A maker of palletizing stations needs a collaborative robot arm, with its base and carton gripper, for packing halls where people load and clear pallets beside the machine without a fence. One arm stands on the station's column, between a conveyor and two pallets. It takes closed cartons from above and sets them tightly against each other. Nothing may catch on passing cartons, so no cable or hose may hang outside above the base.

The hall is indoors, with cardboard dust and occasional splashes. The station is a mid-priced product. The maker machines and assembles in small batches, so tooling must pay for itself within some hundreds of arms. Fitters must reach every joint's electronics without taking the arm apart.

| Need | Target or limit |
|---|---|
| Yearly volume | 400 |
| Reach at its widest, tool pointing down | 1.9 m |
| Carton | 20 kg, from 350 × 250 mm, up to 300 mm tall |
| Rate | 10 picks a minute, every second move empty |
| Life | 20,000 h |
| Swing about the column | ±150° |
| Carton tilt, about either level axis | 30°, briefly |
| Repeatability | 0.5 mm |
| Mass with base and gripper | 100 kg at most |
| Running gaps at the joints | 4 mm at most |
| Contact with people | limits of ISO/TS 15066 |
| Stop or power cut | arm stays up, carton stays held |
| Protection | IP54 |
| Supply from the station | 48 V DC, 1,000 W; air at 6 bar |
| Column top | four M12 on a 184 mm square; two Ø8 pins 184 mm apart, 66 mm off centre |
| Tool interface | ISO 9409-1-50-4-M6 |

## Design

**What the carton asks of the arm**

At 1.9 m the carton alone puts 20 × 9.81 × 1.9 = 373 N m on the shoulder. The arm's own weight more than doubles that: I estimate 870 N m at the shoulder, 345 at the elbow and 44 at the wrist with the head level. The shoulder decides the design, and every kilogram beyond it counts.

Four axes would set level cartons down. The 30° tilt about either level axis needs two more, so I take six: base, shoulder, elbow and three in the wrist.

**Links side by side**

I could put the forearm in the upper arm's plane, in a fork. It would then strike the upper arm when it folds. Instead I set the links beside each other, 203 mm apart at the elbow. Between a Ø127 and a Ø90 tube that leaves 203 − 63.5 − 45 = 94.5 mm, and the elbow folds to 164° before the wrist meets the shoulder.

The lengths are 930 mm for the upper arm, 818 for the forearm and 152 for the wrist: 1,900 in all. Every joint is a T-shaped housing, with its drive along one axis and a branch to the neighbouring link.

For the tubes I use 6061-T6 with 2.5 mm walls. At the shoulder's 1,147 N m peak the upper one bears 1,147,000 / (π × 62.25² × 2.5) = 38 MPa. A Ø90 tube there would also be strong enough, at 76 MPa of the 97 or so that the alloy stands in fatigue, but it would bend 2.9 times as much. The forearm carries less and gets the Ø90. Turned collars are bonded to the tube ends.

**One drive in three sizes**

Six different drives would mean six sets of parts. I draw one hollow unit in three sizes: large for base and shoulder, one for the elbow, small for the wrist. Each has a strain wave reducer with a crossed roller output bearing, a frameless motor, a spring-applied brake and two code rings, all round an open middle.

| | Joint, rated / peak | Load at full reach | Motor needs / gives |
|---|---|---|---|
| Shoulder, 160:1 | 523 / 1,147 N m | 870 N m | 870 / (160 × 0.80) = 6.8 / 9 N m |
| Elbow, 160:1 | 382 / 600 N m | 345 N m | 345 / (160 × 0.75) = 2.9 / 4.3 N m |
| Wrist, 160:1 | 52 / 120 N m | 44 N m | 44 / (160 × 0.70) = 0.4 / 1.25 N m |

The shoulder works above its rating at full reach. A larger reducer would need a wider housing, since its 195 mm flange already sits in a 199 mm bore. As the load varies, its mean counts. I estimate a cubic mean of 650 N m to the far pallet, against 819 allowed; the real cycle's torque must confirm it before release.

The base carries no weight about its axis, only acceleration. I give it 100:1 for 180°/s. With about 150 kg m² at full reach, its rated 459 N m gives 3 rad/s², so a quarter turn takes about 1.5 s.

The brakes hold through the gears: 12 × 160 = 1,920 N m at the shoulder, 5.5 × 160 = 880 at the elbow and 1.2 × 160 = 192 at the wrist.

**Getting the drive in and its heat out**

The unit goes into its housing from the output end and is screwed to a bulkhead. The opposite end is a slanted opening under a finned cap, where the driver board and encoder lie uppermost. Four screws open it.

A closed housing keeps its heat in. I stand an aluminium block against the motor case and lead it up to the cap through a gap pad. Its foot reaches 103 mm from the large joint's axis, where a round housing would have 101 mm inside. So the housing is drawn out by 26 mm on the side away from the branch. On the large and elbow boards, a second block takes the power transistors' heat to the cap.

**Castings, and the pieces that run true**

There are seven housings to an arm, 2,800 a year in three outlines. Milling a large one from solid would start with a block of 261 × 212 × 224 mm, which is 33 kg, and turn most of it into chips. Pressure dies would not pay at these numbers. Sand casting in A356 needs only patterns, and the undriven forearm housing uses the elbow's pattern with its own core. The walls are 4 to 5 mm, and machining is kept to the three openings, the seats inside them and the screw holes.

Motor cases, hubs, collars, foot and tool flange are turned from 6061-T6. The rotor shafts are 7075-T6, because they are thin under the brake's flats. Hubs are hard anodised, because the seal's lip runs on them.

Links join by a spigot in a socket with radial screws: 24 M5, 16 M5 or 8 M4. As bending, the shoulder's peak puts up to 2 × 1,147 / (24 × 0.095) = 1,006 N on an M5. A face flange would need screws outside the outline, which would catch on cartons. A rubber band covers the heads.

**Cables through the middle**

A hose outside would be simpler, but the brief rules it out. Harness and air tube run along each axis, through cable bores of 42, 32 and 16 mm, and twist in the straight tube as the joint turns. The tightest place is the wrist, where a 6 mm harness and a 6 mm air tube lie side by side in 16 mm. The harness runs from driver to driver and is tied before each plug, so the twist doesn't reach the contacts. The air tube meets in a push-in elbow over each board.

The stop line alone feeds the brakes and the gate drivers. Cutting it takes the torque off and closes the brakes, whatever the controllers do.

**Holding cartons that stand tight**

Side clamps need a gap between cartons, so I use vacuum. The head is a milled tray with a drilled plate and a 15 mm sponge, 410 × 290 mm, with 54 cells of Ø32. Each cell has a check valve that shuts when no carton covers it. The smallest carton, centred, covers 28 cells: 28 × 804 mm² × 0.05 N/mm² = 1,126 N at half a bar, against 196 N of weight. Set 70 mm off centre along its length, it covers 24, which give 965 N. A loaded swing to 4 m/s in 0.75 s adds √((4² / 1.9)² + (4 / 0.75)²) = 10 m/s² sideways. At a friction of 0.5, which I assume, that takes 20 × (9.81 + 10 / 0.5) = 596 N. The supply valve is open without current, so a power cut keeps the grip as long as the air lasts.

A Ø35 rod with a Ø26 bore carries the head, with lead and air tube inside. With a head of about 4 kg, that swing bends it with 20 × 10 × 0.40 + 4 × 10 × 0.22 = 89 N m, which is 30 MPa in the shank and 58 in its fillets, again under 97.

**Base, assembly and service**

A 35 mm plate takes the column's bolts and pins. A turned foot on it carries the base joint, and a box at the side takes the two inlets.

Drives are built on the bench and slid into their housings; then come hub, encoder, board and heat block. The arm grows from the base joint outward and is then set in the foot. At each split, harness and air tube are fed through before the radial screws are tightened. Each split then gets its band. The caps go on once the cables are plugged, then rod and head. The encoder's rings slip on and are held by screws or a nut, so a hub can be withdrawn again without a puller.

**Check against the brief**

- Volume and tooling: suited to 400 a year, with patterns and jigs but no pressure dies. Cost: not costed, so whether the tooling pays within some hundreds of arms isn't shown; that takes quotes.
- Reach: met, 1.9 m with the arm level. One metre above or below that it falls to √(1,748² − 1,000²) + 152 = 1,586 mm.
- Payload: met within the reducers' repeated peaks. The base's output bearing also takes the shoulder's moment, as tilting; that must be checked against its maker's limit. The shoulder exceeds its continuous rating at full reach.
- Carton grip: met by calculation for tight board, 965 N against 596. For porous board I estimate 530 N on 24 cells, to be tested. That misses the 596, so the controller must swing such cartons more slowly.
- Rate: to be tested.
- Life: the shoulder decides. 10,000 h × (2,000 / 400 rpm) × (523 / 650)³ = 26,000 h, an estimate to be tested. Harness and air tube must stand the twisting of 20,000 × 600 = 12 million picks, which only a flex test can show.
- Swing: met, ±180°.
- Tilt: met for short, slow moves. With a 300 mm carton at 30° the first wrist joint holds about 98 N m, of its 120 peak. Held straight out, that carton would overload it, so the controller must limit the tilt to 30°; the joints themselves turn ±180°.
- Repeatability: to be tested. One step of the 19-bit output ring is 0.02 mm at 1.9 m.
- Mass: met. The budget is 77 kg; my estimate with these reducers is nearer 88, to be weighed.
- Running gaps: met, 1 mm at every joint.
- Contact limits: missed at full speed. A quarter turn peaks at 2 × 1.57 / 1.5 × 1.9 = 4 m/s, where the carton alone carries ½ × 20 × 4² = 160 J; a chest may take about 1.6 J. A safety scanner on the station must slow the arm while people are near, to a speed still to be worked out and tested; that costs picks. Torque is estimated from motor current and from the twist between the two code rings. Where the shoulder's housing swings past the base housing's side, fingers could be caught. A branch of 122 mm would leave 21 mm between them, where ISO 13854 asks 25 for a finger and each sand-cast skin may stand a millimetre proud. So the large housing's branch is 129 mm long, which leaves 238 − 104 − 106 = 28 mm. That spares fingers only: a hand needs 100 mm and an arm 120, and even the tubes leave just 94.5. Speed and force must be limited there too, to values not yet worked out.
- Stop or power cut: met by calculation as long as the station's air lasts. Missed if the compressor stops too: the air then lasts about 10 s, and the carton falls. A 48 V battery at the station's supply must keep arm, controls and scanner going until the carton is down; whether the slowed arm manages that in 10 s is to be tested. A burst air tube is the weak spot: a porous carton may drop in under a second, so nobody may stand under the load. The scanner must keep the loaded arm away from any side where someone stands or walks up; how far out it must look for that has to be tried.
- IP54: to be tested. Lip seals close the running gaps and gaskets the caps.
- Supply: 48 V and 6 bar met. Steady power is to be tested: the drive breaker allows 20 A, 960 W, and stop and logic lines can add 106 W. The station's supply must be set to give the drives no more than (1,000 − 106) / 48 = 18.6 A. In short peaks that is too little, and the need is missed: the drives can draw 45 A, 2,160 W, so that battery has to give the other 45 − 18.6 = 26.4 A. How large it must be is still to be worked out.
- Column and tool interfaces: met, with four M12 on 184 mm, a Ø8 hole and slot 184 mm apart and 66 off centre, and four M6 on Ø50 round a Ø31.5 recess.
- No loose cables, and access to the electronics: met. A motor or reducer still needs its joint taken out.

**Fast cartons over people's heads**

The model that follows has neither the scanner nor the battery, which belong to the station. Both hold up the release, because people work within the arm's reach, and the battery also because the station has only 1,000 W to give.

design.py (build123d, millimetres) builds the pieces and their assembly, and ends with product, the parts list, where each made piece names the folder of its shop programs. Its other words: bodies: what moves as one, the first standing still; joins: how the copies of a body hold; joints: a tree, each at 0 in the pose drawn; couples: gears, screws, belts and cables; cables: drawn only; order: each copy with the way it comes from, and how far; show: about six seconds of the product at work; stands: false if it is held, hung or bolted down; mounted: what a wall, door or bench holds; hosted: borne by the machine named in part_of; part_of: the larger machine; carries: the load of its use; yearly: how many are made in a year; spec: the ratings, loads, sizes and flows of such a product; drives: what moves each axis; tools: tool points with their payload; unit: two parts of one bought reducer or screw. Part 1 of 3:

FILE: design.py
"""Six-axis collaborative palletizing arm: 1.9 m radius, 20 kg, with its base and vacuum head."""

import math
from collections import defaultdict
from functools import cache

from build123d import *


# Links
REACH = 1900
UPPER_ARM = 930  # shoulder axis to elbow axis
SHOULDER_HEIGHT = 241  # above the cabinet's top
SPLIT_GAP = 1  # running gap between two housings
SWING, LIFT, DROOP = -10.1, 51.7, -49.4

# The three joint sizes: (base and shoulder, elbow, wrist). A joint's z runs toward its cap, its x along its branch.
JOINT_SIZES = dict(
    name=("Large", "Elbow", "Wrist"),
    # Housing
    radius=(106, 90, 57),
    bulge=(26, 28, 18),  # the side away from the branch is drawn out by this much
    front=(108, 101, 82),  # branch axis to the output end
    step=(75, 62, 58),  # branch axis to the end of the bulge
    rear=(149, 129, 95),  # branch axis to the cap's face
    branch=(129, 118, 69),  # joint axis to the branch's end; the large one leaves room for a finger between upper arm and base housing
    branch_radius=(104, 86, 55),
    rounding=(14, 13, 7),  # of the cap's rim and the bulge's end
    blend=(3, 4, 3),  # between branch and barrel
    wall=(5, 4.5, 4),
    mouth=(101, 84, 55),  # height of the oblique opening on the axis
    bulkhead=(14, 12, 9),  # takes the reducer's screws
    # Cap
    cap_wall=(4.5, 4, 4),
    facet=(70, 58, 38),  # the face slopes away from here on
    first_groove=(-12, -10, -6),
    groove_pitch=(12, 10, 6.5),
    groove_width=(6, 5, 3),
    groove_depth=(13, 11, 6),
    cap_screw=((4, 20), (4, 20), (3, 16)),
    cap_screw_inset=(8.5, 8, 6),
    boss_radius=(7, 7, 5),
    boss_depth=(16, 16, 13),  # its tapped hole is blind
    spacer=(8, 8, 6),  # washers in the gasket, on which the cap's screws draw up
    spigot_radius=(95, 78, 49.5),
    spigot_wall=(8, 8, 7),
    play=(0.08, 0.08, 0.06),  # of a spigot or a motor case in its bore, taken off the shaft
    band_width=(15, 14, 11),
    band_thickness=(1.5, 1.5, 1),
    split_screw=((5, 16), (5, 16), (4, 12)),
    split_screws=(24, 16, 8),
    split_row=(8, 7, 5.5),  # from the split to its screws
    dowel=((6, 16), (5, 16), (4, 12)),
    # Output hub, its lip seal, and the cable tube with the bearing at its free end
    hub_floor=(8, 7, 6),  # above the split
    hub_drop=(5, 3, 0),  # the floor goes on below the split
    seal=((190, 200, 5), (162, 172, 5), (97, 105, 4)),
    tube=((46, 2), (36, 2), (19, 1.5)),
    tube_bearing=((45, 55, 6), (35, 44, 5), (18, 24, 4)),
    nut_diameter=(50, 39, 21),
    nut_pitch=(0.75, 0.75, 0.5),
    # Hollow strain wave units 45, 40 and 20
    gear_flange=((195, 16), (170, 14), (95, 8)),
    gear_circle=(180, 158, 84),
    gear_screws=(18, 12, 12),
    gear_screw=((6, 35), (6, 30), (3, 20)),
    gear_body=((160, 44), (140, 40), (74, 25.5)),  # diameter, depth behind the flange
    gear_output=((134, 32), (118, 30), (62, 19)),  # diameter, height in front of the seat
    output_circle=(100, 88, 46),
    output_screw=((8, 25), (6, 20), (4, 12)),
    gear_input=((70, 8), (64, 8), (34, 6)),  # diameter, length behind the body
    gear_shaft=((62, 52), (55, 46), (26, 21)),  # outside, bore
    input_circle=(61, 55, 27.5),
    input_screw=((4, 10), (4, 10), (3, 8)),
    # Frameless motors; the wrist's is ordered 2 wider in the bore, to pass the bearing's seat
    stator=((150, 116, 25), (115, 87, 25), (70, 52, 18)),  # outside, bore, stack
    winding=((7.5, 3), (6.5, 2.8), (5, 2)),  # height of the end turns, bare rim round them
    slots=(36, 24, 18),
    poles=(42, 28, 20),
    rotor_bore=(98, 72, 42),
    # Motor case, rotor shaft and its rear bearing
    case_pilot=(168, 146, 79),
    case_diameter=(157, 121, 76),
    case_flange=(5, 4, 4),
    lead_slot=((22, 58), (22, 46), (15, 27.5)),  # width and inner radius: it passes the motor's lugs or plug, and the leads lie in it
    shaft_bore=(71, 63, 34),
    shaft_web=(5, 5, 4),
    bearing=((80, 100, 10), (70, 85, 7), (40, 50, 6)),
    balls=((5, 33), (3.5, 40), (2.5, 32)),
    brake_seat=((79, 76), (69, 67), (39.5, 37.6)),  # diameter, across the flats
    ring_seat=(75, 66, 37),
    # Brake, encoder and driver
    brake=((140, 24), (112, 20), (70, 16)),
    brake_circle=(128, 102, 62),
    brake_screw=((5, 35), (4, 30), (3, 25)),
    motor_ring=(88, 80, 48),
    output_ring=(64, 54, 32),
    post_circle=(100, 100, 60),
    board=((140, 112, 36), (140, 112, 36), (90, 70, 20)),  # diameter, across the flats, cable hole
    grommet=(30, 30, 16),  # its bore
    # Heat block, bedded on the motor case in thermal compound
    block_thickness=(20, 16, 12),
    block_hollow=(3, 2.5, 1.5),  # depth of the seat for the motor case
    block_width=(44, 36, 20),
    block_foot=((76, 22), (64, 22), (42, 14)),
    block_fillet=(5.5, 5.5, 3.5),
    block_span=(63, 55, 33),  # between its screws
    block_screw=((4, 30), (4, 30), (3, 20)),
    # Cables: diameters of the harness that comes to the joint and of the cores, and its distance from the axis
    harness=(9, 8, 6),
    drive_core=(2.6, 2.1, 1.6),  # 2.5, 1.5 and 0.75 mm2
    phase_core=(4, 4, 2.1),  # 6, 6 and 1.5 mm2
    lane=(5.5, 5, 4.5),
    tie_height=(38, 34, 27),  # of the harness over the driver: its cores rise from the plug's top and bend once, into the tie
)
MOUTH_ANGLE = 8
FACET_ANGLE = 25
GROOVES = 7
CAP_DRAFT = 1.2
STEP_SLOPE = 12  # the end of the bulge
GASKET, GASKET_SHEET = 1, 1.2  # as squeezed, and as cut
LAND_HEIGHT, LAND_WIDTH, LAND_PLAY, LAND_TAPER = 3.5, 3, 1, 1  # the cap's land in the housing's mouth
SHELF, SHELF_PAD = 6, 2  # the heat block's shelf
PAD, PAD_FITTED = 5, 3.5  # gap pad between the heat block and the cap's cast face
STOCK = 2  # metal left on a casting's machined faces
FIT = 0.04  # play of a pilot or a bonded seat, on the diameter
SLOT_PLAY = 0.04  # of a split's dowel in its slot
DOWEL_FIT = 0.02  # a dowel's hole is reamed this much under where it is pressed in, and over where it slips
BEARING_FIT = 0.02  # m5, on a journal
SEAL_FIT, SEAL_LIP = 0.3, 0.2  # a seal is this much over its bore (DIN 3760), and its lip stands this far into its track
EDGE, PILOT_LEAD_IN = 0.5, 0.3  # chamfers
REAMER_ROOM = 0.6  # a blind reamed hole is drilled this much deeper
BAND_GRIP = 0.5  # a band is stretched over its step by this much a side
CORE_RADIUS = 2
HEAD_SINK = 0.3  # countersunk heads lie this far under a round face
HUB_PILOT = 2
INPUT_PILOT = 3
INPUT_SCREWS, OUTPUT_SCREWS = 6, 12
BRAKE_PILOT = 1.5
BRAKE_PLAY = 0.1  # taken off the rotor shaft, so that the brake disc's steel hub slides on it when warm too
SPRING_ROOM, SPRING_LIP = 1.5, 2.5  # behind the rotor's bearing
LIP_GAP = 0.5  # between that lip and the rotor shaft: it keeps grease from the brake and lining dust from the bearing
BEARING_SEAL, BEARING_SEAL_SINK = 0.6, 0.6  # thickness of the rotor bearing's seals, and their depth under its faces
BEARING_SEAL_GROOVE, BEARING_SEAL_GAP = 0.6, 0.15  # in the outer ring, and to the inner ring
SHAFT_RELIEF = (45, 7, 26)  # radius and heights of the hollow under the large rotor
AIR_GAP = 0.6
RING_HEIGHT, RING_LIFT = 6, 0.7  # code rings, and their height above the brake
RING_SCREW, RING_SCREWS_AT = (3, 5), (45, 135)  # set screws of the motor's code ring
NUT_HEIGHT, NUT_SLOT = 3, (2.5, 1)  # the cable tube's nut; width and depth of the slots for its face key
SLOT_CORNER = 3  # of the motor case's slot
LOWER_POST, UPPER_POST = (8, 6), (10, 8)  # height and stud
POST_THREAD = 6
CARRIER, CARRIER_RIM = 2.5, 1.5  # thickness of the reader's carrier, and the rim that centres the reader
CARRIER_FLOAT, CARRIER_LIP = 0.5, 1.2  # room on each side of its bearing, and the thickness of the lip over it
BOARD_THICKNESS, BOARD_HOLE, BOARD_SCREW = 1.6, 3.2, (3, 6)
GROMMET_FLANGE, GROMMET_LIP = 2, 1.5
TIE_POST, TIE_STRAP = 6.5, (2.5, 1)  # diameter of a tie's post, width and thickness of its strap
MOTOR_LEAD_AT, BRAKE_LEAD_AT, READER_LEAD_AT = 128, -140, 152  # degrees from the branch
AIR_TUBE, TOOL_LEAD, THIN_LEAD, THERMISTOR_LEAD, SIGNAL_CORE = 6, 4, 2.5, 1.5, 1.3
BEND = 3.2  # radius of a cable's bends, times its diameter
COUPLING, COUPLING_LEG, COUPLING_HEIGHT = 10.4, 16, 25  # the air tube's push-in elbow over each driver
COLLET = (9, 1.5)  # release ring of a push-in fitting

# The sink that leads the heat of a large driver's bridge to the cap's fins
SINK_FOOT, SINK_DEPTH, SINK_Y = (80, 10), 18, 39.5
SINK_STEM, SINK_X, SINK_FILLET = 40, 6, 5.5
SINK_ARCH, SINK_SCREW = (62, 2.6), (3, 16)  # the arch spans the transistors
BRIDGE_PAD = (56, 3)

# Keyed plugs in their upright sockets: length, width, height, and the rows, columns and pitch of their pins
PLUGS = {"Power plug": (12.2, 12, 24, 2, 2, 5.7), "Signal plug": (9.6, 7.4, 17.5, 2, 2, 3), "Wrist plug": (15.6, 7.4, 17.5, 2, 4, 3),
         "Wrist motor plug": (12.6, 5.4, 18, 1, 3, 3.5), "Tool lead plug": (9.6, 7.4, 17.5, 2, 2, 3), "Brake plug": (6, 4.5, 9, 1, 2, 2),
         "Encoder plug": (12, 3.5, 8, 1, 7, 1.5), "Thermistor plug": (4.5, 3.5, 8, 1, 2, 1.5)}
PLUG_SHARE = 0.82  # of its socket's length: each plug passes the ways of its cable
PIN_HOLES = {"Power plug": 1.8, "Wrist motor plug": 1.9}
POWER_PEG = (-5.6, -5.3)
# The large motors' phases: a screw terminal over each half bridge, and a crimped lug
TERMINAL, TERMINAL_HEIGHT, TERMINAL_Y, TERMINAL_PITCH = 10, 6.5, 57, 18
TERMINAL_PINS, TERMINAL_PIN_HOLE = 8.87, 1.85  # side of the square of its nine pins
TERMINAL_SCREW, TERMINAL_THREAD = (4, 6), 5.5
LUG_TONGUE, LUG_BARREL, LUG_LENGTH = (8.5, 1.5), (6, 9), 18  # width and thickness; diameter and length; from the hole to the end
PHASE_WAYS = ((180, -52, 57), (145, -45, 71), (145, -37, 76))  # the way that each lug points, and where its core comes up
# Places on the drivers: plug or tie, x, y, and the way that its cable takes
LARGE_SOCKETS = dict(
    shaft=("Power plug", 0, -52, 90), shaft_signal=("Signal plug", 13, -52, 90),
    branch=("Power plug", 34, -11, 0), branch_signal=("Signal plug", 33, -24, 0),
    brake=("Brake plug", -46, -16, 270), encoder=("Encoder plug", -44, 14, 90), thermistor=("Thermistor plug", -47, 41, 110))
ELBOW_SOCKETS = {name: socket for name, socket in LARGE_SOCKETS.items() if name != "shaft_signal"} | dict(shaft=("Wrist plug", 0, -47, 90))
WRIST_SOCKETS = dict(
    shaft=("Wrist plug", 0, -34, 90), branch=("Wrist plug", 17, -8, 0), motor=("Wrist motor plug", 0, 37, 270),
    brake=("Brake plug", -28, -9, 270), encoder=("Encoder plug", -27, 3, 90), thermistor=("Thermistor plug", -21.5, 31.5, 135))
TOOL_SOCKETS = WRIST_SOCKETS | dict(shaft=("Tool lead plug", *WRIST_SOCKETS["shaft"][1:]))
LARGE_TIES = dict(shaft=("Large", 0, -35.5, 90), branch=("Large", 48.5, -11, 0))
ELBOW_TIES = dict(shaft=("Wrist", *LARGE_TIES["shaft"][1:]), branch=("Elbow", *LARGE_TIES["branch"][1:]))
WRIST_TIES = dict(shaft=("Wrist", 0, -24, 90), branch=("Wrist", 25.5, -8, 0))
DRIVERS = {"Large driver": (LARGE_SOCKETS, LARGE_TIES), "Elbow driver": (ELBOW_SOCKETS, ELBOW_TIES),
           "Wrist driver": (WRIST_SOCKETS, WRIST_TIES), "Tool driver": (TOOL_SOCKETS, WRIST_TIES)}

# Link tubes (diameter, wall) and their collars (outline from the split: radius, distance, rounding)
UPPER_TUBE, FOREARM_TUBE = (127, 2.5), (90, 2.5)
COLLARS = dict(
    shoulder=((104, 0, 0.5), (100, 38, -22), (70, 62, -6), (69, 67, 1)),
    elbow=((86, 0, 0.5), (86, 4, -1.5), (81, 4), (81, 8, -16), (68, 43, 1)),
    forearm=((86, 0, 0.5), (84, 4, -4), (53, 28, -8), (50, 44, 1)),
    wrist=((55, 0, 0.5), (50, 44, 1)))
BOND_LENGTH, BOND_GAP = 38, 0.2
# Radius, width and depth of a ring that lightens them, and its corners. The shoulder's bears 40 MPa at 1,000 N m: a pick's
#   17 MPa either way on a mean of 24 is 0.26 of what 6061-T6 stands for good
COLLAR_RELIEFS, RELIEF_CORNER = dict(shoulder=(77, 18, 40), forearm=(60, 18, 10)), 4

# Base
PLATE, PLATE_THICKNESS, PLATE_CORNER = 220, 35, 5
PLATE_BORE, FOOT_RECESS = 156, 2
PLATE_RELIEF = (190, 8)  # underneath, so that the plate bears round its bolts
BASE_BOLT, BASE_BOLT_SQUARE, BASE_BOLT_SINK = (12, 45), 184, 13
PIN_HOLE, PIN_SLOT, PIN_DEPTH, PIN_AT = 8, 12, 10, (92, -66)  # a hole and a slot underneath take the column's two pins
FOOT_FLANGE, FOOT_BORE, FOOT_WALL = 10, 158, 4
FOOT_SCREW, FOOT_SCREWS, FOOT_CIRCLE = (8, 25), 12, 172
FOOT_DOWEL = (6, 20)
BOX_LENGTH, BOX_WIDTH, BOX_HEIGHT, BOX_FLOOR = 200, 110, 65, 12
BOX_WALL, BOX_END, BOX_PLAY = 3, 10, 0.4
BOX_SCREW, BOX_SCREW_SPAN = (4, 10), 70
SIDE_SCREW, SIDE_SCREW_SPAN, SIDE_SCREW_HEIGHT = (6, 20), 76, 24  # hold the box and the zero block
WAY, WAY_LANE = (30, 14, 5.5), 7  # width, height and corner of the way for harness and air, which passes the harness's plug
INLET_Y, INLET_THREAD, INLET_PITCH = -20, 32, 1.5
AIR_INLET_Y, AIR_INLET_THREAD, AIR_PITCH = 25, 14, 1
ZERO_BLOCK = (100, 66, 10)

# Tool flange to ISO 9409-1-50-4-M6
FLANGE_LENGTH = 47
FLANGE_DIAMETER, FLANGE_CIRCLE, FLANGE_RECESS, FLANGE_RECESS_DEPTH = 63, 50, 31.5, 6
FLANGE_SCREW, FLANGE_DOWEL, PIN_PLAY = (6, 20), (6, 12), 0.01  # the flange's pin hole is 6 H7
FLANGE_NOSE, FLANGE_CONE = 15, 43  # length of the nose, radius where the cone ends
FLANGE_WALL = 5
# Socket and air union screw in from the flange's open back, the socket first. The union's hexagon stands higher than the socket's,
#   so that a socket wrench fits each. Both end just under the tool face, where fingers reach the plug's ring and the release ring.
FLANGE_WEB, TOOL_WELL = 6, 36  # floor of the recess, and the well behind it
TOOL_PORTS = {"Tool socket": (-7, 10, 0.75), "Tool union": (7, 12, 1)}  # y, thread and pitch
PORT_LENGTH, PORT_KEY = 11, 12  # from the collar to the face, and across the flats
SOCKET_HEXAGON, SOCKET_TAIL, SOCKET_THREAD = 3, (7, 10), 6.5
UNION_COLLAR, UNION_TAIL = (13.5, 6), 14
TOOL_PLUG = (10, 35)

# Rod and vacuum head
ROD_LENGTH, ROD_DIAMETER = 210, 35
ROD_TOP, ROD_FOOT = (66, 8), (90, 8)
ROD_BORE, ROD_SPIGOT, ROD_FILLET = 26, 4, 2  # a loaded swing bends it with 56 N m: 19 MPa, 36 in the fillet
ROD_COIL = (8, 70, 146)  # radius, lead and starting height of the slack in it
ROD_SCREW, ROD_CIRCLE, DRIVER_HOLE = (5, 16), 73, 7
HEAD_LENGTH, HEAD_WIDTH, HEAD_HEIGHT, HEAD_CORNER = 410, 290, 30, 6
HEAD_WALL, HEAD_ROOF, POCKET_CORNER = 11, 3, 12
RIB_LENGTH, RIB_WIDTH, RIB_SPAN = 260, 8, 96
HEAD_PAD, HEAD_PAD_LENGTH = 14, 120
SUCTION_PLATE, SPONGE = 3, 15
SUCTION_GRID, SUCTION_PITCH, SPONGE_HOLE = (9, 6), 45, 32
CELL_VALVE, CELL_THREAD, CELL_BORE = (8, 5), 5, 2  # each cell's check valve: across the flats and height, thread and bore
HEAD_SCREW, HEAD_SCREW_INSET, KEY_HOLE = (3, 10), 4, 3  # a key reaches these screws through the sponge
CORD, CORD_GROOVE, CORD_INSET = 2, (2.5, 1.6), 8.5  # the vacuum chamber's O-rings; width and depth of their grooves
VALVE_SEAL = 34
VALVE, VALVE_SCREW, VALVE_SCREW_SPAN = (110, 44, 15), (4, 16), 90
EJECTOR, EJECTOR_THREAD, EJECTOR_PITCH, SILENCER = (20, 100), 22, 1.5, (22, 28)  # diameter and length inside and outside the head

# ISO screws: head diameter, head height, key, pitch, clearance hole
METRIC = {3: (5.5, 3, 2.5, 0.5, 3.4), 4: (7, 4, 3, 0.7, 4.5), 5: (8.5, 5, 4, 0.8, 5.5), 6: (10, 6, 5, 1, 6.6),
          8: (13, 8, 6, 1.25, 9), 12: (18, 12, 10, 1.75, 13.5)}
COUNTERSUNK_HEAD = 2.24  # ISO 10642, times the diameter
COUNTERSUNK_KEY = {3: 2, 4: 2.5, 5: 3, 6: 4}
BUTTON_HEAD = {5: (9.5, 2.75), 6: (10.5, 3.3)}  # ISO 7380: diameter, height; keys as for ISO 10642
UP = (Align.CENTER, Align.CENTER, Align.MIN)
DOWN = (Align.CENTER, Align.CENTER, Align.MAX)


def tan(degrees):
    return math.tan(math.radians(degrees))


def polar(radius, degrees):
    return radius * math.cos(math.radians(degrees)), radius * math.sin(math.radians(degrees))


def circle_of(diameter, count, start=0):
    """Points spaced evenly round a bolt circle."""
    return [polar(diameter / 2, start + 360 * k / count) for k in range(count)]


def pitch(d):
    return METRIC[d][3]


def clearance(d):
    return METRIC[d][4]


def counterbore(d):
    return METRIC[d][0] + 1


def pins(plug):
    """Where a plug's pins lie about its middle; its rows follow each other along x."""
    rows, columns, spacing = PLUGS[plug][3:]
    return [((row - (rows - 1) / 2) * spacing, (column - (columns - 1) / 2) * spacing) for column in range(columns) for row in range(rows)]


class Joint:
    """One column of JOINT_SIZES, and the heights along the joint's axis that follow from it."""

    def __init__(self, column, driver):
        vars(self).update({key: row[column] for key, row in JOINT_SIZES.items()}, driver=driver)
        self.sockets, self.tie_sizes = DRIVERS[driver]
        self.split_z = -self.front - SPLIT_GAP
        self.gear_z = self.split_z + self.hub_floor + self.gear_output[1]
        self.seat_z = self.gear_z + self.case_flange
        self.floor_z = self.seat_z + self.bulkhead
        self.input_z = self.gear_z + self.gear_body[1] + self.gear_input[1]
        self.stack_z = self.input_z + 3
        self.bearing_z = self.stack_z + self.stator[2] + self.winding[0] + 2.5
        self.case_z = self.bearing_z + self.bearing[2] + SPRING_ROOM + SPRING_LIP
        self.brake_z = self.case_z - BRAKE_PILOT
        self.flats_z = self.brake_z  # the rotor shaft's flats run on under the brake disc's hub, so the disc floats
        self.across_flats = self.brake_seat[1] - BRAKE_PLAY
        self.post_z = self.brake_z + self.brake[1]
        self.ring_z = self.post_z + RING_LIFT
        self.reader_z = self.post_z + LOWER_POST[0]
        self.carrier_z = self.reader_z + BOARD_THICKNESS
        self.tube_bearing_z = self.carrier_z + CARRIER_FLOAT
        self.nut_z = self.tube_bearing_z + self.tube_bearing[2]
        self.board_z = self.carrier_z + CARRIER + UPPER_POST[0]
        self.parts_z = self.board_z + BOARD_THICKNESS
        self.slab_z = self.rear - self.groove_depth - self.cap_wall  # under the cap's grooves
        self.sink_height = self.slab_z - PAD_FITTED - self.parts_z
        self.shelf_z = self.case_z - self.block_foot[1]
        self.lead_z = self.stack_z + self.stator[2] + self.winding[0]
        self.block_x = self.block_hollow - self.case_diameter / 2  # the heat block's inner face
        self.block_height = self.rear - self.cap_wall - PAD_FITTED - self.shelf_z
        self.ball_circle = (self.bearing[0] + self.bearing[1]) / 2
        self.skirt_radius = self.seal[1] / 2 - 0.5
        self.seal_z = self.split_z + self.hub_floor + HUB_PILOT - 1  # the shoulder that the seal is pressed against
        self.reader_radius = self.post_circle / 2 + 4
        self.band_radius = self.branch_radius - self.band_thickness
        self.socket_depth = self.band_width + 0.5
        self.slot_depth = self.split_row + self.dowel[0] / 2 + 0.5
        self.cap_thread = 2 * self.cap_screw[0] + 1.5
        self.land_radius = self.radius - self.wall - LAND_PLAY
        self.mouth_plane = Plane((0, 0, self.mouth), (1, 0, tan(MOUTH_ANGLE)), (-tan(MOUTH_ANGLE), 0, 1))
        self.rim_plane = self.mouth_plane.offset(GASKET)
        self.branch_plane = Plane((self.branch, 0, 0), (0, 0, 1), (1, 0, 0))
        self.neck_plane = Plane((0, 0, -self.front), (1, 0, 0), (0, 0, -1))
        x, y = polar(self.radius - self.cap_screw_inset, 45)
        self.cap_holes = [(x, y), (-x - self.bulge, y), (-x - self.bulge, -y), (x, -y)]
        self.gear_holes = circle_of(self.gear_circle, self.gear_screws)
        self.output_holes = circle_of(self.output_circle, OUTPUT_SCREWS)
        self.output_thread = self.output_screw[1] - self.hub_floor - self.hub_drop + 2
        self.input_holes = circle_of(self.input_circle, INPUT_SCREWS)
        self.brake_holes = circle_of(self.brake_circle, 4)
        self.post_holes = circle_of(self.post_circle, 4, 45)
        self.block_holes = [(self.block_x - self.block_thickness / 2, side * self.block_span / 2) for side in (1, -1)]
        self.ties = {name: Pos(x, y) * Rot(0, 0, angle) for name, (_, x, y, angle) in self.tie_sizes.items()}
        self.terminals = [] if "motor" in self.sockets else [(k * TERMINAL_PITCH, TERMINAL_Y) for k in (-1, 0, 1)]
        self.groove_places = [self.first_groove + k * self.groove_pitch for k in range(GROOVES)]

    def mouth_z(self, x):
        return self.mouth + x * tan(MOUTH_ANGLE)

    def cap_seat_z(self, x):
        """Height of the face under a cap screw's head."""
        return self.mouth_z(x) + self.cap_screw[1] - 2 * self.cap_screw[0]

    def on_mouth(self, x, y):
        """Where a line parallel to the axis meets the oblique plane, in that plane."""
        return x * math.hypot(1, tan(MOUTH_ANGLE)), y

    def radial(self, degrees, radius):
        """A place on a split's ring of screws, looking outward."""
        return Rot(0, 0, degrees) * Pos(radius, 0, -self.split_row) * Rot(0, 90, 0)

    def split_holes(self, radius):
        return [self.radial((k + 0.5) * 360 / self.split_screws, radius) for k in range(self.split_screws)]

    def dowel_hole(self, radius):
        return self.radial(90, radius)


LARGE, ELBOW, WRIST, LAST_WRIST = Joint(0, "Large driver"), Joint(1, "Elbow driver"), Joint(2, "Wrist driver"), Joint(2, "Tool driver")
SIZES = {j.name: j for j in (LARGE, ELBOW, WRIST)}
SHOULDER_OFFSET = LARGE.branch + SPLIT_GAP + LARGE.front
ELBOW_OFFSET = 2 * ELBOW.front + SPLIT_GAP
WRIST_OFFSET = WRIST.branch + SPLIT_GAP + WRIST.front
FOREARM = REACH - UPPER_ARM - WRIST_OFFSET
FOOT_HEIGHT = SHOULDER_HEIGHT + LARGE.split_z - PLATE_THICKNESS + FOOT_RECESS
COLLAR_JOINTS = dict(shoulder=(LARGE, UPPER_TUBE), elbow=(ELBOW, UPPER_TUBE), forearm=(ELBOW, FOREARM_TUBE), wrist=(WRIST, FOREARM_TUBE))
TUBE_STOP = {name: outline[-1][1] - BOND_LENGTH for name, outline in COLLARS.items()}
UPPER_TUBE_LENGTH = UPPER_ARM - LARGE.branch - ELBOW.branch - TUBE_STOP["shoulder"] - TUBE_STOP["elbow"]
FOREARM_TUBE_LENGTH = FOREARM - ELBOW.branch - WRIST.branch - TUBE_STOP["forearm"] - TUBE_STOP["wrist"]
FOOT_HOLES = circle_of(FOOT_CIRCLE, FOOT_SCREWS, 15)
FOOT_DOWEL_AT = polar(FOOT_CIRCLE / 2, 0)
BASE_BOLT_HOLES = [(x * BASE_BOLT_SQUARE / 2, y * BASE_BOLT_SQUARE / 2) for x, y in ((1, 1), (-1, 1), (-1, -1), (1, -1))]
SIDE_HOLES = [(side * SIDE_SCREW_SPAN / 2, SIDE_SCREW_HEIGHT) for side in (-1, 1)]
BOX_MIDDLE = BOX_FLOOR + BOX_HEIGHT / 2
BOX_END_SIZE = (BOX_WIDTH - 2 * BOX_WALL - BOX_PLAY, BOX_HEIGHT - 2 * BOX_WALL - BOX_PLAY)
BOX_HOLES = [(x, side * BOX_SCREW_SPAN / 2) for x in (BOX_END / 2, BOX_LENGTH - BOX_END / 2) for side in (-1, 1)]
FLANGE_HOLES = circle_of(FLANGE_CIRCLE, 4, 45)
FLANGE_DOWEL_AT = polar(FLANGE_CIRCLE / 2, 0)
ROD_HOLES = circle_of(ROD_CIRCLE, 4)
VALVE_HOLES = [(side * VALVE_SCREW_SPAN / 2, side * VALVE[1] / 3) for side in (-1, 1)]
HEAD_HOLES = [
    *[(x * (HEAD_LENGTH - 50) / 6, y * (HEAD_WIDTH / 2 - HEAD_SCREW_INSET)) for y in (-1, 1) for x in (-3, -1, 1, 3)],
    *[(x * (HEAD_LENGTH / 2 - HEAD_SCREW_INSET), y * RIB_SPAN / 2) for x in (-1, 1) for y in (-1, 1)],
    *[(x * RIB_LENGTH / 4, y * RIB_SPAN / 2) for x in (-1, 1) for y in (-1, 1)]]
SUCTION_HOLES = [(place.position.X, place.position.Y) for place in GridLocations(SUCTION_PITCH, SUCTION_PITCH, *SUCTION_GRID)]


# ---------------------------------------------------------------- features that several pieces share

def half_section(*corners):
    """Half section of a turned piece from corners (radius, z); a third number is a chamfer or, if negative, a radius."""
    with BuildSketch(Plane.XZ) as sketch:
        Polygon(*[corner[:2] for corner in corners], align=None)
        for radius, z, size in (corner for corner in corners if len(corner) == 3):
            vertex = sketch.vertices().sort_by_distance((radius, z, 0))[0]
            if size > 0:
                chamfer(vertex, size)
            else:
                fillet(vertex, -size)
    return sketch.sketch


def ring(outside, bore, height, edge=0):
    with BuildPart() as part:
        Cylinder(outside / 2, height, align=UP)
        Hole(bore / 2)
        if edge:
            chamfer(part.edges().filter_by(GeomType.CIRCLE), edge)
    return part.part


def blind_thread(d, depth):
    """Cutter for a blind tapped hole: the thread, and the core hole that runs on three pitches."""
    with BuildPart() as hole:
        Cylinder(d / 2, depth, align=DOWN)
        Cylinder(round(d - pitch(d), 1) / 2, depth + 3 * pitch(d), align=DOWN)
    return hole.part


def countersunk_hole(d, depth, sink):
    bore, mouth = clearance(d) / 2, COUNTERSUNK_HEAD * d / 2 + sink
    with BuildPart() as hole:
        revolve(half_section((0, 0.2), (0, -depth), (bore, -depth), (bore, bore - mouth), (mouth + 0.2, 0.2)), Axis.Z)
    return hole.part


def socket_holes(j):
    """Cutters for the countersunk holes through a split's socket, and for the open slot that the dowel slides into."""
    depth = j.band_radius - j.spigot_radius + 1
    with BuildPart() as holes:
        with Locations(*j.split_holes(j.band_radius)):
            add(countersunk_hole(j.split_screw[0], depth, HEAD_SINK))
        with Locations((0, (j.band_radius + j.spigot_radius) / 2, 0)):
            Box(j.dowel[0] + SLOT_PLAY, depth + 1, j.slot_depth, align=DOWN)
    return holes.part


def spigot_holes(j):
    """Cutters for the tapped holes and the dowel hole through a split's spigot."""
    with BuildPart() as holes:
        with Locations(*j.split_holes(j.spigot_radius + 1)):
            Cylinder(j.split_screw[0] / 2, j.spigot_wall + 2, align=DOWN)
        with Locations(j.dowel_hole(j.spigot_radius + 1)):
            Cylinder((j.dowel[0] - DOWEL_FIT) / 2, j.spigot_wall + 2, align=DOWN)
    return holes.part


def socket_cut(j):
    """Cutter for a cast socket: its bore with a lead-in, and the step for the band."""
    with BuildPart() as cut:
        revolve(half_section((0, 0), (0, -j.socket_depth), (j.spigot_radius, -j.socket_depth), (j.spigot_radius, -EDGE), (j.spigot_radius + EDGE, 0)), Axis.Z)
        with Locations((0, 0, -j.band_width)):
            add(ring(2 * j.radius + 4, 2 * j.band_radius, j.band_width))
    return cut.part


def spigot_corners(j):
    """The spigot's part of a half section, from its bore round to its shoulder."""
    return (j.spigot_radius - j.spigot_wall, 0.5 - j.band_width, 0.5), (j.spigot_radius - j.play / 2, 0.5 - j.band_width, 0.8), (j.spigot_radius - j.play / 2, 0)


def socket_corners(j):
    """The socket's part of a turned half section, from its bore round to the band's shoulder."""
    return (j.spigot_radius, 0, 0.6), (j.band_radius, 0, 0.3), (j.band_radius, -j.band_width), (j.branch_radius, -j.band_width)


def oval(j, radius, plane=Plane.XY):
    """The housing's outline at that radius; on an oblique plane it is longer."""
    stretch = 1 / abs(plane.z_dir.Z)
    with BuildSketch(plane) as sketch:
        with Locations((-j.bulge * stretch / 2, 0)):
            SlotOverall((2 * radius + j.bulge) * stretch, 2 * radius)
    return sketch.sketch


# ---------------------------------------------------------------- housings and caps

def barrel(j, inset, low, top):
    """The round neck from low to top, with the bulge and its rounded, sloping end; all that far under the skin."""
    radius, end = j.radius - inset, inset - j.step
    section = half_section((0, top), (0, end - radius * tan(STEP_SLOPE)), (radius, end, inset - j.rounding), (radius, top))
    across = Rot(0, 0, 90) * section
    with BuildPart() as part:
        with Locations((0, 0, low)):
            Cylinder(radius, top - low, align=UP)
        extrude([*across.faces(), *(Rot(0, 0, -90) * section).faces()], j.bulge, dir=(-1, 0, 0))
        revolve(Pos(-j.bulge, 0) * across, Axis((-j.bulge, 0, 0), (0, 0, 1)), 180)
    return part.part


@cache
def housing_skin(j, extra=0):
    """Barrel and branch as one solid; its three ends are longer by extra."""
    with BuildPart() as skin:
        add(barrel(j, 0, -j.front - extra, j.rear + extra))
        with Locations(Rot(0, 90, 0)):
            Cylinder(j.branch_radius, j.branch + extra, align=UP)
        fillet([edge for edge in skin.edges().filter_by(GeomType.BSPLINE) if edge.center().X > 0], j.blend)
    return skin.part


@cache
def housing_core(j, driven, stock=0, extra=0):
    """The room inside a housing. With stock, machined seats are that much fuller; its three ends are longer by extra."""
    top, low = j.rear + extra, -j.front - extra
    with BuildPart() as branch_room:
        with Locations(Plane.YZ):
            Cylinder(j.branch_radius - j.wall, j.branch - j.band_width - j.wall, align=UP)
            fillet(branch_room.edges().sort_by(Axis.X)[-1], CORE_RADIUS)
            Cylinder(j.spigot_radius - STOCK, j.branch + extra, align=UP)
        if driven:  # the neck's wall goes on behind the branch, up to the bulkhead
            with Locations((0, 0, j.floor_z)):
                Cylinder(j.radius, j.front, align=DOWN, mode=Mode.SUBTRACT)
    with BuildPart() as room:
        add(barrel(j, j.wall, j.band_width + j.wall - j.front, top + 1))
        if driven:
            with Locations((0, 0, j.floor_z)):
                Cylinder(j.radius, j.front, align=DOWN, mode=Mode.SUBTRACT)
                with Locations((0, 1.65 * j.radius, 0), (0, -1.65 * j.radius, 0)):  # the pocket under the bulge ends bluntly
                    Box(4 * j.radius, 2 * j.radius, j.front, align=DOWN, mode=Mode.SUBTRACT)
            with Locations((0, 0, low)):
                Cylinder(j.skirt_radius - stock, j.seat_z - stock - low, align=UP)
                if stock:
                    fillet(room.edges().filter_by_position(Axis.Z, j.seat_z - stock - 0.1, j.seat_z - stock + 0.1).filter_by(GeomType.CIRCLE), CORE_RADIUS)
                Cylinder(j.case_pilot / 2 - stock, j.floor_z + 1 - low, align=UP)
            with BuildSketch(Plane.XY.offset(j.shelf_z - SHELF_PAD)):  # shelf for the heat block
                with Locations((j.block_x, 0)):
                    Rectangle(j.radius, j.block_foot[0] + 4, align=(Align.MAX, Align.CENTER))
                Circle(j.case_diameter / 2 + 2.5, mode=Mode.SUBTRACT)
            extrude(amount=-SHELF, mode=Mode.SUBTRACT)
            with BuildSketch(Plane.XY.offset(j.shelf_z - SHELF_PAD)):
                with Locations((j.block_holes[0][0], 0)):
                    Rectangle(j.block_thickness - 2, j.block_foot[0])
                Circle(j.case_diameter / 2 + 2.5, mode=Mode.SUBTRACT)
            extrude(amount=SHELF_PAD + stock, mode=Mode.SUBTRACT)
        else:
            with Locations((0, 0, low)):
                Cylinder(j.spigot_radius - STOCK, j.front + extra, align=UP)
        add(branch_room.part)
        with Locations(*[(x, y, j.mouth_z(x) - j.boss_depth) for x, y in j.cap_holes]):
            Cylinder(j.boss_radius, top, align=UP, mode=Mode.SUBTRACT)
    return room.part


def housing(j, driven=True):
    with BuildPart() as part:
        add(housing_skin(j))
        add(housing_core(j, driven), mode=Mode.SUBTRACT)
        split(bisect_by=j.mouth_plane, keep=Keep.BOTTOM)
        with Locations(*([j.branch_plane] if driven else [j.branch_plane, j.neck_plane])):
            add(socket_cut(j), mode=Mode.SUBTRACT)
            add(socket_holes(j), mode=Mode.SUBTRACT)
        with Locations(*[(x, y, j.mouth_z(x) + 1) for x, y in j.cap_holes]):
            add(blind_thread(j.cap_screw[0], j.cap_thread + 1), mode=Mode.SUBTRACT)
        if driven:
            with Locations((0, 0, j.seal_z)):
                Cylinder(j.seal[1] / 2, j.front + j.seal_z, align=DOWN, mode=Mode.SUBTRACT)
            for radius, z, lead_in in ((j.seal[1] / 2, -j.front, EDGE), (j.case_pilot / 2, j.seat_z, PILOT_LEAD_IN)):
                with Locations((0, 0, z)):
                    Cone(radius + lead_in, radius, lead_in, align=UP, mode=Mode.SUBTRACT)
            with Locations(*[(x, y, j.seat_z) for x, y in j.gear_holes]):
                Cylinder(j.gear_screw[0] / 2, j.bulkhead + 1, align=UP, mode=Mode.SUBTRACT)
            with Locations(*[(x, y, j.shelf_z) for x, y in j.block_holes]):
                Cylinder(j.block_screw[0] / 2, SHELF + SHELF_PAD + 1, align=DOWN, mode=Mode.SUBTRACT)
    return part.part


def make_large_housing():
    return housing(LARGE)


def make_elbow_housing():
    return housing(ELBOW)


def make_forearm_housing():
    return housing(ELBOW, driven=False)


def make_wrist_housing():
    return housing(WRIST)


@cache
def cap_dome(j, inset, low):
    """The cap's body from the height low up, that far under the skin: drafted sides, a flat face, a facet and a rounded rim."""
    top, radius = j.rear - inset, j.radius - inset + (j.mouth - low) * tan(CAP_DRAFT)
    crease = j.facet - inset * tan(FACET_ANGLE / 2)
    with BuildPart() as dome:
        extrude(oval(j, radius, Plane.XY.offset(low)), top - low, taper=CAP_DRAFT)
        split(bisect_by=Plane((crease, 0, top), z_dir=(tan(FACET_ANGLE), 0, 1)), keep=Keep.BOTTOM)
        fillet(dome.edges().filter_by(Axis.Y), 2 * j.rounding - inset)
        sides = [face for face in dome.faces() if abs(face.normal_at().Z) < 0.1]
        fillet([edge for face in sides for edge in face.edges() if min(v.Z for v in edge.vertices()) > low + 1], j.rounding - inset)
    return dome.part


@cache
def cap_core(j, low):
    """The room inside a cap, from the height low up."""
    with BuildPart() as room:
        add(cap_dome(j, j.cap_wall, low))
        with Locations((j.first_groove - j.groove_width / 2 - j.cap_wall, 0, j.slab_z)):  # floor of the grooves
            Box(2 * j.radius, 2 * j.radius, j.rear, align=(Align.MIN, Align.CENTER, Align.MIN), mode=Mode.SUBTRACT)
        collar = j.rim_plane.offset(j.cap_wall)  # the wall is thicker where it carries the land
        extrude(oval(j, j.radius + 5, collar) - oval(j, j.land_radius - LAND_WIDTH, collar), j.rear, dir=-collar.z_dir, mode=Mode.SUBTRACT)
        with Locations(*j.cap_holes):
            Cylinder(j.boss_radius, j.rear, align=UP, mode=Mode.SUBTRACT)
    return room.part


def land_reliefs(j):
    """The land is cut away over the housing's screw bosses."""
    with BuildSketch(j.rim_plane) as sketch:
        with Locations(*[j.on_mouth(x, y) for x, y in j.cap_holes]):
            Circle(j.boss_radius + 2)
    return sketch.sketch


def cap(j):
    low = j.mouth_z(-j.radius - j.bulge) - 2 * LAND_HEIGHT
    with BuildPart() as land:
        extrude(oval(j, j.land_radius, j.rim_plane), -LAND_HEIGHT)
        chamfer(land.faces().sort_by(Axis((0, 0, 0), j.rim_plane.z_dir))[0].edges(), LAND_TAPER)
        extrude(land_reliefs(j), -LAND_HEIGHT, mode=Mode.SUBTRACT)
    with BuildPart() as part:
        add(cap_dome(j, 0, low))
        split(bisect_by=j.rim_plane, keep=Keep.TOP)
        add(land.part)
        add(cap_core(j, low), mode=Mode.SUBTRACT)
        with Locations(*[(x, 0, j.rear - j.groove_depth) for x in j.groove_places]):
            Box(j.groove_width, 3 * j.radius, j.groove_depth + 1, align=UP, mode=Mode.SUBTRACT)
        with Locations(*[(x, y, j.cap_seat_z(x)) for x, y in j.cap_holes]):
            Cylinder(counterbore(j.cap_screw[0]) / 2, j.rear, align=UP, mode=Mode.SUBTRACT)
            Cylinder(clearance(j.cap_screw[0]) / 2, j.cap_screw[1], align=DOWN, mode=Mode.SUBTRACT)
    return part.part


def make_large_cap():
    return cap(LARGE)


def make_elbow_cap():
    return cap(ELBOW)


def make_wrist_cap():
    return cap(WRIST)


def gasket(j):
    flat = Plane(j.mouth_plane.origin, j.mouth_plane.x_dir, j.mouth_plane.z_dir).location.inverse()
    with BuildPart() as part:
        with BuildSketch() as sketch:
            add(flat * oval(j, j.radius - 0.3, j.mouth_plane))
            add(flat * oval(j, j.land_radius + 0.4, j.mouth_plane), mode=Mode.SUBTRACT)
            with Locations(*[j.on_mouth(x, y) for x, y in j.cap_holes]):
                Circle(j.cap_screw_inset - 0.8)
                Circle(j.spacer / 2 - 0.1, mode=Mode.SUBTRACT)  # grips its washer
            opening = sketch.face().inner_wires().sort_by(SortBy.LENGTH)[-1]
            fillet([v for v in opening.vertices() if abs(v.Y) < j.land_radius - 1 and abs(v.Y) > j.radius / 3], 2)
        extrude(amount=GASKET_SHEET)
    return part.part


def make_large_gasket():
    return gasket(LARGE)


def make_elbow_gasket():
    return gasket(ELBOW)


def make_wrist_gasket():
    return gasket(WRIST)


def band(j):
    return ring(2 * j.branch_radius, 2 * (j.band_radius - BAND_GRIP), j.band_width)


def make_large_band():
    return band(LARGE)


def make_elbow_band():
    return band(ELBOW)


def make_wrist_band():
    return band(WRIST)


# ---------------------------------------------------------------- the made parts of a drive unit

def motor_case_section(j):
    """From the reducer's flange at z = 0: seats for reducer, stator, bearing and brake."""
    pilot, outside, body, stator = (j.case_pilot - j.play) / 2, j.case_diameter / 2, j.gear_body[0] / 2 + FIT / 2, j.stator[0] / 2 + FIT / 2
    stack_end, floor, top = j.stack_z + j.stator[2] - j.gear_z, j.bearing_z - j.gear_z, j.case_z - j.gear_z
    ledge, seat, depth = stator - j.winding[1] + 1, j.bearing[1] / 2 + FIT / 2, j.gear_body[1] + 1
    lip = j.brake_seat[0] / 2 + LIP_GAP
    return half_section(
        (body, 0, 0.4), (j.gear_flange[0] / 2, 0, 0.5), (j.gear_flange[0] / 2, j.case_flange, 0.3), (pilot, j.case_flange),
        (pilot, depth + 4), (outside, depth + 7), (outside, top, 0.5), (j.brake[0] / 2 + FIT / 2, top, 0.3), (j.brake[0] / 2 + FIT / 2, top - BRAKE_PILOT),
        (lip, top - BRAKE_PILOT), (lip, top - SPRING_LIP), (seat, top - SPRING_LIP), (seat, floor, 0.5),
        (ledge, floor), (ledge, stack_end), (stator, stack_end), (stator, depth, 0.5), (body, depth))


def lead_slot_place(j):
    """The inner end of the slot's floor. The leads rise beside the brake, within the pilot's radius, so the unit passes the bulkhead with them."""
    return Rot(0, 0, MOTOR_LEAD_AT) * Pos(j.lead_slot[1], 0, j.stack_z + j.stator[2] - 1 - j.gear_z)


def motor_case(j):
    with BuildPart() as part:
        revolve(motor_case_section(j), Axis.Z)
        with Locations(*j.gear_holes):
            Cylinder(clearance(j.gear_screw[0]) / 2, j.case_flange, align=UP, mode=Mode.SUBTRACT)
        with Locations(*[(x, y, j.brake_z - j.gear_z) for x, y in j.brake_holes]):
            Cylinder(j.brake_screw[0] / 2, j.brake_z - j.bearing_z, align=DOWN, mode=Mode.SUBTRACT)
        with BuildSketch(lead_slot_place(j)):
            RectangleRounded(j.case_diameter / 2, j.lead_slot[0], SLOT_CORNER, align=(Align.MIN, Align.CENTER))
        extrude(amount=j.case_z - j.stack_z, mode=Mode.SUBTRACT)
    return part.part


def make_large_motor_case():
    return motor_case(LARGE)


def make_elbow_motor_case():
    return motor_case(ELBOW)


def make_wrist_motor_case():
    return motor_case(WRIST)


def rotor_shaft_section(j):
    """From the reducer's input end at z = 0: seats for rotor, bearing, brake disc and code ring."""
    seat, journal, brake, end = j.rotor_bore / 2 - FIT / 2, (j.bearing[0] + BEARING_FIT) / 2, (j.brake_seat[0] - BRAKE_PLAY) / 2, (j.ring_seat - FIT) / 2
    bearing, pilot, collar = j.bearing_z - j.input_z, j.gear_input[0] / 2 + FIT / 2, j.rotor_bore / 2 + 2
    ring_z, bore = j.ring_z - j.input_z, j.shaft_bore / 2
    rotor_end, shoulder = j.stator[2] + 5, j.bearing[0] / 2 + 2.5
    neck = [(seat, rotor_end, 0.5), (shoulder, rotor_end), (shoulder, bearing, 0.3)] if seat - journal > 4 else [(seat, bearing, 0.3)]
    return half_section(
        (pilot, -INPUT_PILOT, 0.4), (collar, -INPUT_PILOT, 0.5), (collar, 1), (seat, 1), *neck, (journal, bearing),
        (journal, bearing + j.bearing[2] + 0.5), (brake, bearing + j.bearing[2] + 1.5), (brake, ring_z, 0.3), (end, ring_z),
        (end, ring_z + RING_HEIGHT - 0.5, 0.4), (bore, ring_z + RING_HEIGHT - 0.5, 0.3), (bore, j.shaft_web),
        (j.gear_shaft[1] / 2, j.shaft_web), (j.gear_shaft[1] / 2, 0), (pilot, 0))


def rotor_shaft(j):
    with BuildPart() as part:
        revolve(rotor_shaft_section(j), Axis.Z)
        if j is LARGE:
            radius, low, high = SHAFT_RELIEF
            with Locations((0, 0, low)):
                Cylinder(radius, high - low, align=UP, mode=Mode.SUBTRACT)
        with Locations(*j.input_holes):
            Cylinder(clearance(j.input_screw[0]) / 2, j.shaft_web, align=UP, mode=Mode.SUBTRACT)
        with Locations(*[(0, side * (j.across_flats + 5) / 2, j.flats_z - j.input_z) for side in (1, -1)]):  # flats for the brake disc
            Box(j.brake_seat[0], 5, j.ring_z - j.flats_z + 1, align=UP, mode=Mode.SUBTRACT)
    return part.part


def make_large_rotor_shaft():
    return rotor_shaft(LARGE)


def make_elbow_rotor_shaft():
    return rotor_shaft(ELBOW)


def make_wrist_rotor_shaft():
    return rotor_shaft(WRIST)


def hub_section(j):
    """From the split at z = 0: the spigot below; above, a rim that shields the seal, the seal's track, and the pilot for the reducer's output."""
    rim, track, pilot, bore = j.seal[1] / 2 - 0.4, j.seal[0] / 2, j.gear_output[0] / 2 + FIT / 2, (j.tube_bearing[0] + FIT) / 2
    shield, top = j.seal_z - j.split_z - j.seal[2] - 0.5, j.hub_floor + HUB_PILOT
    return half_section(*spigot_corners(j), (rim, 0, 0.3), (rim, shield, 0.3), (track, shield, -1), (track, top, 1), (pilot, top, 0.4), (pilot, j.hub_floor),
                        (bore, j.hub_floor), (bore, -j.hub_drop, 0.5), (j.spigot_radius - j.spigot_wall, -j.hub_drop, -1))


def hub(j):
    with BuildPart() as part:
        revolve(hub_section(j), Axis.Z)
        with Locations(*j.output_holes):
            Hole(clearance(j.output_screw[0]) / 2)
        add(spigot_holes(j), mode=Mode.SUBTRACT)
    return part.part


def make_large_hub():
    return hub(LARGE)


def make_elbow_hub():
    return hub(ELBOW)


def make_wrist_hub():
    return hub(WRIST)


def cable_tube_section(j):
    """From the hub's floor, through the output's code ring and the bearing, to the thread for their nut; the split is z = 0."""
    outside, bore, seat, journal = j.tube[0] / 2, j.tube[0] / 2 - j.tube[1], j.tube_bearing[0] / 2, (j.tube_bearing[0] - FIT) / 2
    ring_z, top = j.ring_z - j.split_z, j.nut_z + NUT_HEIGHT + EDGE - j.split_z
    return half_section((bore, -j.hub_drop, -0.6), (seat, -j.hub_drop, 0.3), (seat, j.hub_floor), (outside, j.hub_floor), (outside, ring_z), (journal, ring_z),
                        (journal, top, 0.3), (bore, top, -0.6))


def cable_tube(j):
    with BuildPart() as part:
        revolve(cable_tube_section(j), Axis.Z)
    return part.part


def make_large_cable_tube():
    return cable_tube(LARGE)


def make_elbow_cable_tube():
    return cable_tube(ELBOW)


def make_wrist_cable_tube():
    return cable_tube(WRIST)


def tube_nut_section(j, bore):
    """It bears on the inner ring only, and passes the carrier's lip."""
    outside = j.nut_diameter / 2
    return half_section((bore / 2, 0), (outside, 0, 0.3), (outside, NUT_HEIGHT, 0.3), (bore / 2, NUT_HEIGHT))


def tube_nut(j):
    """Clamps the bearing and the output's code ring against the cable tube's shoulder; with it off, both slide off by hand."""
    with BuildPart() as part:
        revolve(tube_nut_section(j, j.tube_bearing[0]), Axis.Z)
        with Locations((0, 0, NUT_HEIGHT)):
            Box(j.tube_bearing[1], *NUT_SLOT, align=DOWN, mode=Mode.SUBTRACT)
    return part.part


def make_large_tube_nut():
    return tube_nut(LARGE)


def make_elbow_tube_nut():
    return tube_nut(ELBOW)

def make_wrist_tube_nut():
    return tube_nut(WRIST)


def carrier_section(j):
    """Lies on the reader at z = 0 and centres it on the bearing of the cable tube, whose outer ring floats under a lip in its bore."""
    seat, reader, room = j.tube_bearing[1] / 2 + FIT / 2, j.reader_radius + FIT / 2, j.tube_bearing[2] + 2 * CARRIER_FLOAT
    lip, top = seat - round((j.tube_bearing[1] - j.tube_bearing[0]) / 6, 1), room + CARRIER_LIP
    return half_section((seat, 0, 0.3), (reader, 0), (reader, -1.2, 0.3), (reader + CARRIER_RIM, -1.2, 0.3), (reader + CARRIER_RIM, CARRIER, 0.3),
                        (seat + CARRIER, CARRIER), (seat + CARRIER, top, 0.3), (lip, top, 0.3), (lip, room), (seat, room))


def carrier(j):
    with BuildPart() as part:
        revolve(carrier_section(j), Axis.Z)
        with Locations(*j.post_holes):
            Hole(clearance(BOARD_SCREW[0]) / 2)
    return part.part


def make_large_reader_carrier():
    return carrier(LARGE)


def make_elbow_reader_carrier():
    return carrier(ELBOW)


def make_wrist_reader_carrier():
    return carrier(WRIST)


def bridge_sink_outline(j):
    """A stem on a foot that spans two of the driver's posts."""
    with BuildSketch(Plane.XZ.offset(-SINK_Y - SINK_DEPTH / 2)) as sketch:
        Rectangle(*SINK_FOOT, align=(Align.CENTER, Align.MIN))
        with Locations((SINK_X, 0)):
            Rectangle(SINK_STEM, j.sink_height, align=(Align.CENTER, Align.MIN))
        fillet(sketch.vertices().group_by(Axis.Y)[1].sort_by(Axis.X)[1:3], SINK_FILLET)
    return sketch.sketch


def bridge_sink(j):
    """Stands on the driver at z = 0."""
    with BuildPart() as part:
        extrude(bridge_sink_outline(j), SINK_DEPTH, dir=(0, -1, 0))
        with Locations((0, SINK_Y)):
            Box(SINK_ARCH[0], SINK_DEPTH, SINK_ARCH[1], align=UP, mode=Mode.SUBTRACT)
        with Locations(*j.post_holes[:2]):
            Hole(clearance(SINK_SCREW[0]) / 2)
    return part.part


def make_large_bridge_sink():
    return bridge_sink(LARGE)


def make_elbow_bridge_sink():
    return bridge_sink(ELBOW)


def heat_block_outline(j):
    """A post on a wider foot, seen from the joint's axis."""
    with BuildSketch(Plane.YZ.offset(j.block_x)) as sketch:
        Rectangle(*j.block_foot, align=(Align.CENTER, Align.MIN))
        Rectangle(j.block_width, j.block_height, align=(Align.CENTER, Align.MIN))
        fillet(sketch.vertices().group_by(Axis.Y)[1].sort_by(Axis.X)[1:3], j.block_fillet)
    return sketch.sketch


def heat_block(j):
    """Stands on z = 0, hollowed to the motor case round the z axis."""
    with BuildPart() as part:
        extrude(heat_block_outline(j), -j.block_thickness)
        Cylinder(j.case_diameter / 2 + FIT / 2, j.block_foot[1] + 1, align=UP, mode=Mode.SUBTRACT)
        with Locations(*j.block_holes):
            Cylinder(clearance(j.block_screw[0]) / 2, j.block_foot[1], align=UP, mode=Mode.SUBTRACT)
    return part.part


def make_large_heat_block():
    return heat_block(LARGE)


def make_elbow_heat_block():
    return heat_block(ELBOW)


def make_wrist_heat_block():
    return heat_block(WRIST)


def driver(j):
    with BuildPart() as part:
        with BuildSketch():
            Circle(j.board[0] / 2)
            Rectangle(j.board[1], j.board[0] + 1, mode=Mode.INTERSECT)
            Circle(j.board[2] / 2, mode=Mode.SUBTRACT)
            with Locations(*j.post_holes, *j.ties.values()):
                Circle(BOARD_HOLE / 2, mode=Mode.SUBTRACT)
            for plug, x, y, angle in j.sockets.values():
                if plug in PIN_HOLES:
                    with Locations(Pos(x, y) * Rot(0, 0, angle)):
                        with Locations(*pins(plug), *[POWER_PEG] * (plug == "Power plug")):
                            Circle(PIN_HOLES[plug] / 2, mode=Mode.SUBTRACT)
            for terminal in j.terminals:
                with Locations(terminal):
                    with GridLocations(TERMINAL_PINS / 2, TERMINAL_PINS / 2, 3, 3):
                        Circle(TERMINAL_PIN_HOLE / 2, mode=Mode.SUBTRACT)
        extrude(amount=BOARD_THICKNESS)
    return part.part


def make_large_driver():
    return driver(LARGE)


def make_elbow_driver():
    return driver(ELBOW)


def make_wrist_driver():
    return driver(WRIST)


def make_tool_driver():
    return driver(LAST_WRIST)


# ---------------------------------------------------------------- links

def collar_section(name):
    """From the split at z = 0 toward the tube."""
    j, (diameter, wall) = COLLAR_JOINTS[name]
    outline, stop, inside = COLLARS[name], TUBE_STOP[name], j.spigot_radius - j.spigot_wall
    bore, ledge = diameter / 2 + BOND_GAP, min(diameter / 2 - wall, inside)
    hollow = [(ledge, stop - 4), (inside - max(stop - 14, 0), stop - 4), *([(inside, 10)] if stop > 14 else [])] if inside > ledge else []
    return half_section(*spigot_corners(j), *outline, (bore, outline[-1][1], 0.8), (bore, stop), (ledge, stop), *hollow)


def collar(name):
    with BuildPart() as part:
        revolve(collar_section(name), Axis.Z)
        add(spigot_holes(COLLAR_JOINTS[name][0]), mode=Mode.SUBTRACT)
        if name in COLLAR_RELIEFS:
            radius, width, depth = COLLAR_RELIEFS[name]
            inner, outer = radius - width / 2, radius + width / 2
            revolve(half_section((inner, 0), (outer, 0), (outer, depth, -RELIEF_CORNER), (inner, depth, -RELIEF_CORNER)), Axis.Z, mode=Mode.SUBTRACT)
    return part.part


def make_shoulder_collar():
    return collar("shoulder")


def make_elbow_collar():
    return collar("elbow")


def make_forearm_collar():
    return collar("forearm")


def make_wrist_collar():
    return collar("wrist")


def tube(size, length):
    return ring(size[0], size[0] - 2 * size[1], length)


def make_upper_tube():
    return tube(UPPER_TUBE, UPPER_TUBE_LENGTH)


def make_forearm_tube():
    return tube(FOREARM_TUBE, FOREARM_TUBE_LENGTH)


# ---------------------------------------------------------------- base

BOX_FACE = Plane((-PLATE / 2, 0, 0), (0, -1, 0), (-1, 0, 0))
BLOCK_FACE = Plane((0, -PLATE / 2, 0), (1, 0, 0), (0, -1, 0))
FOOT_SEAT = 2 * (LARGE.branch_radius + LARGE.play)
FOOT_HOLLOW = (FOOT_FLANGE + 3 - FOOT_HEIGHT, -LARGE.socket_depth - 4)  # the wall is thin between these heights
PIN_SLOT_AT = (-PIN_AT[0], PIN_AT[1])
SIDE_THREAD = SIDE_SCREW[1] - 2
FOOT_THREAD = FOOT_SCREW[1] - FOOT_FLANGE + 2
BOX_THREAD = BOX_SCREW[1] - 1
BOX_TOP_HOLES = [Pos(x, BOX_HEIGHT / 2, z) * Rot(-90, 0, 0) for z, x in BOX_HOLES]
BOX_END_HOLES = [Pos(x, BOX_END_SIZE[1] / 2, z) * Rot(-90, 0, 0) for z, x in BOX_HOLES[:2]]


def way_outline():
    with BuildSketch() as sketch:
        with Locations((0, SIDE_SCREW_HEIGHT)):
            RectangleRounded(*WAY)
    return sketch.sketch


def pin_slot():
    with BuildSketch() as sketch:
        with Locations(PIN_SLOT_AT):
            SlotOverall(PIN_SLOT, PIN_HOLE + PIN_PLAY)
    return sketch.sketch


def plate_outline():
    with BuildSketch() as sketch:
        RectangleRounded(PLATE, PLATE, PLATE_CORNER)
    return sketch.sketch
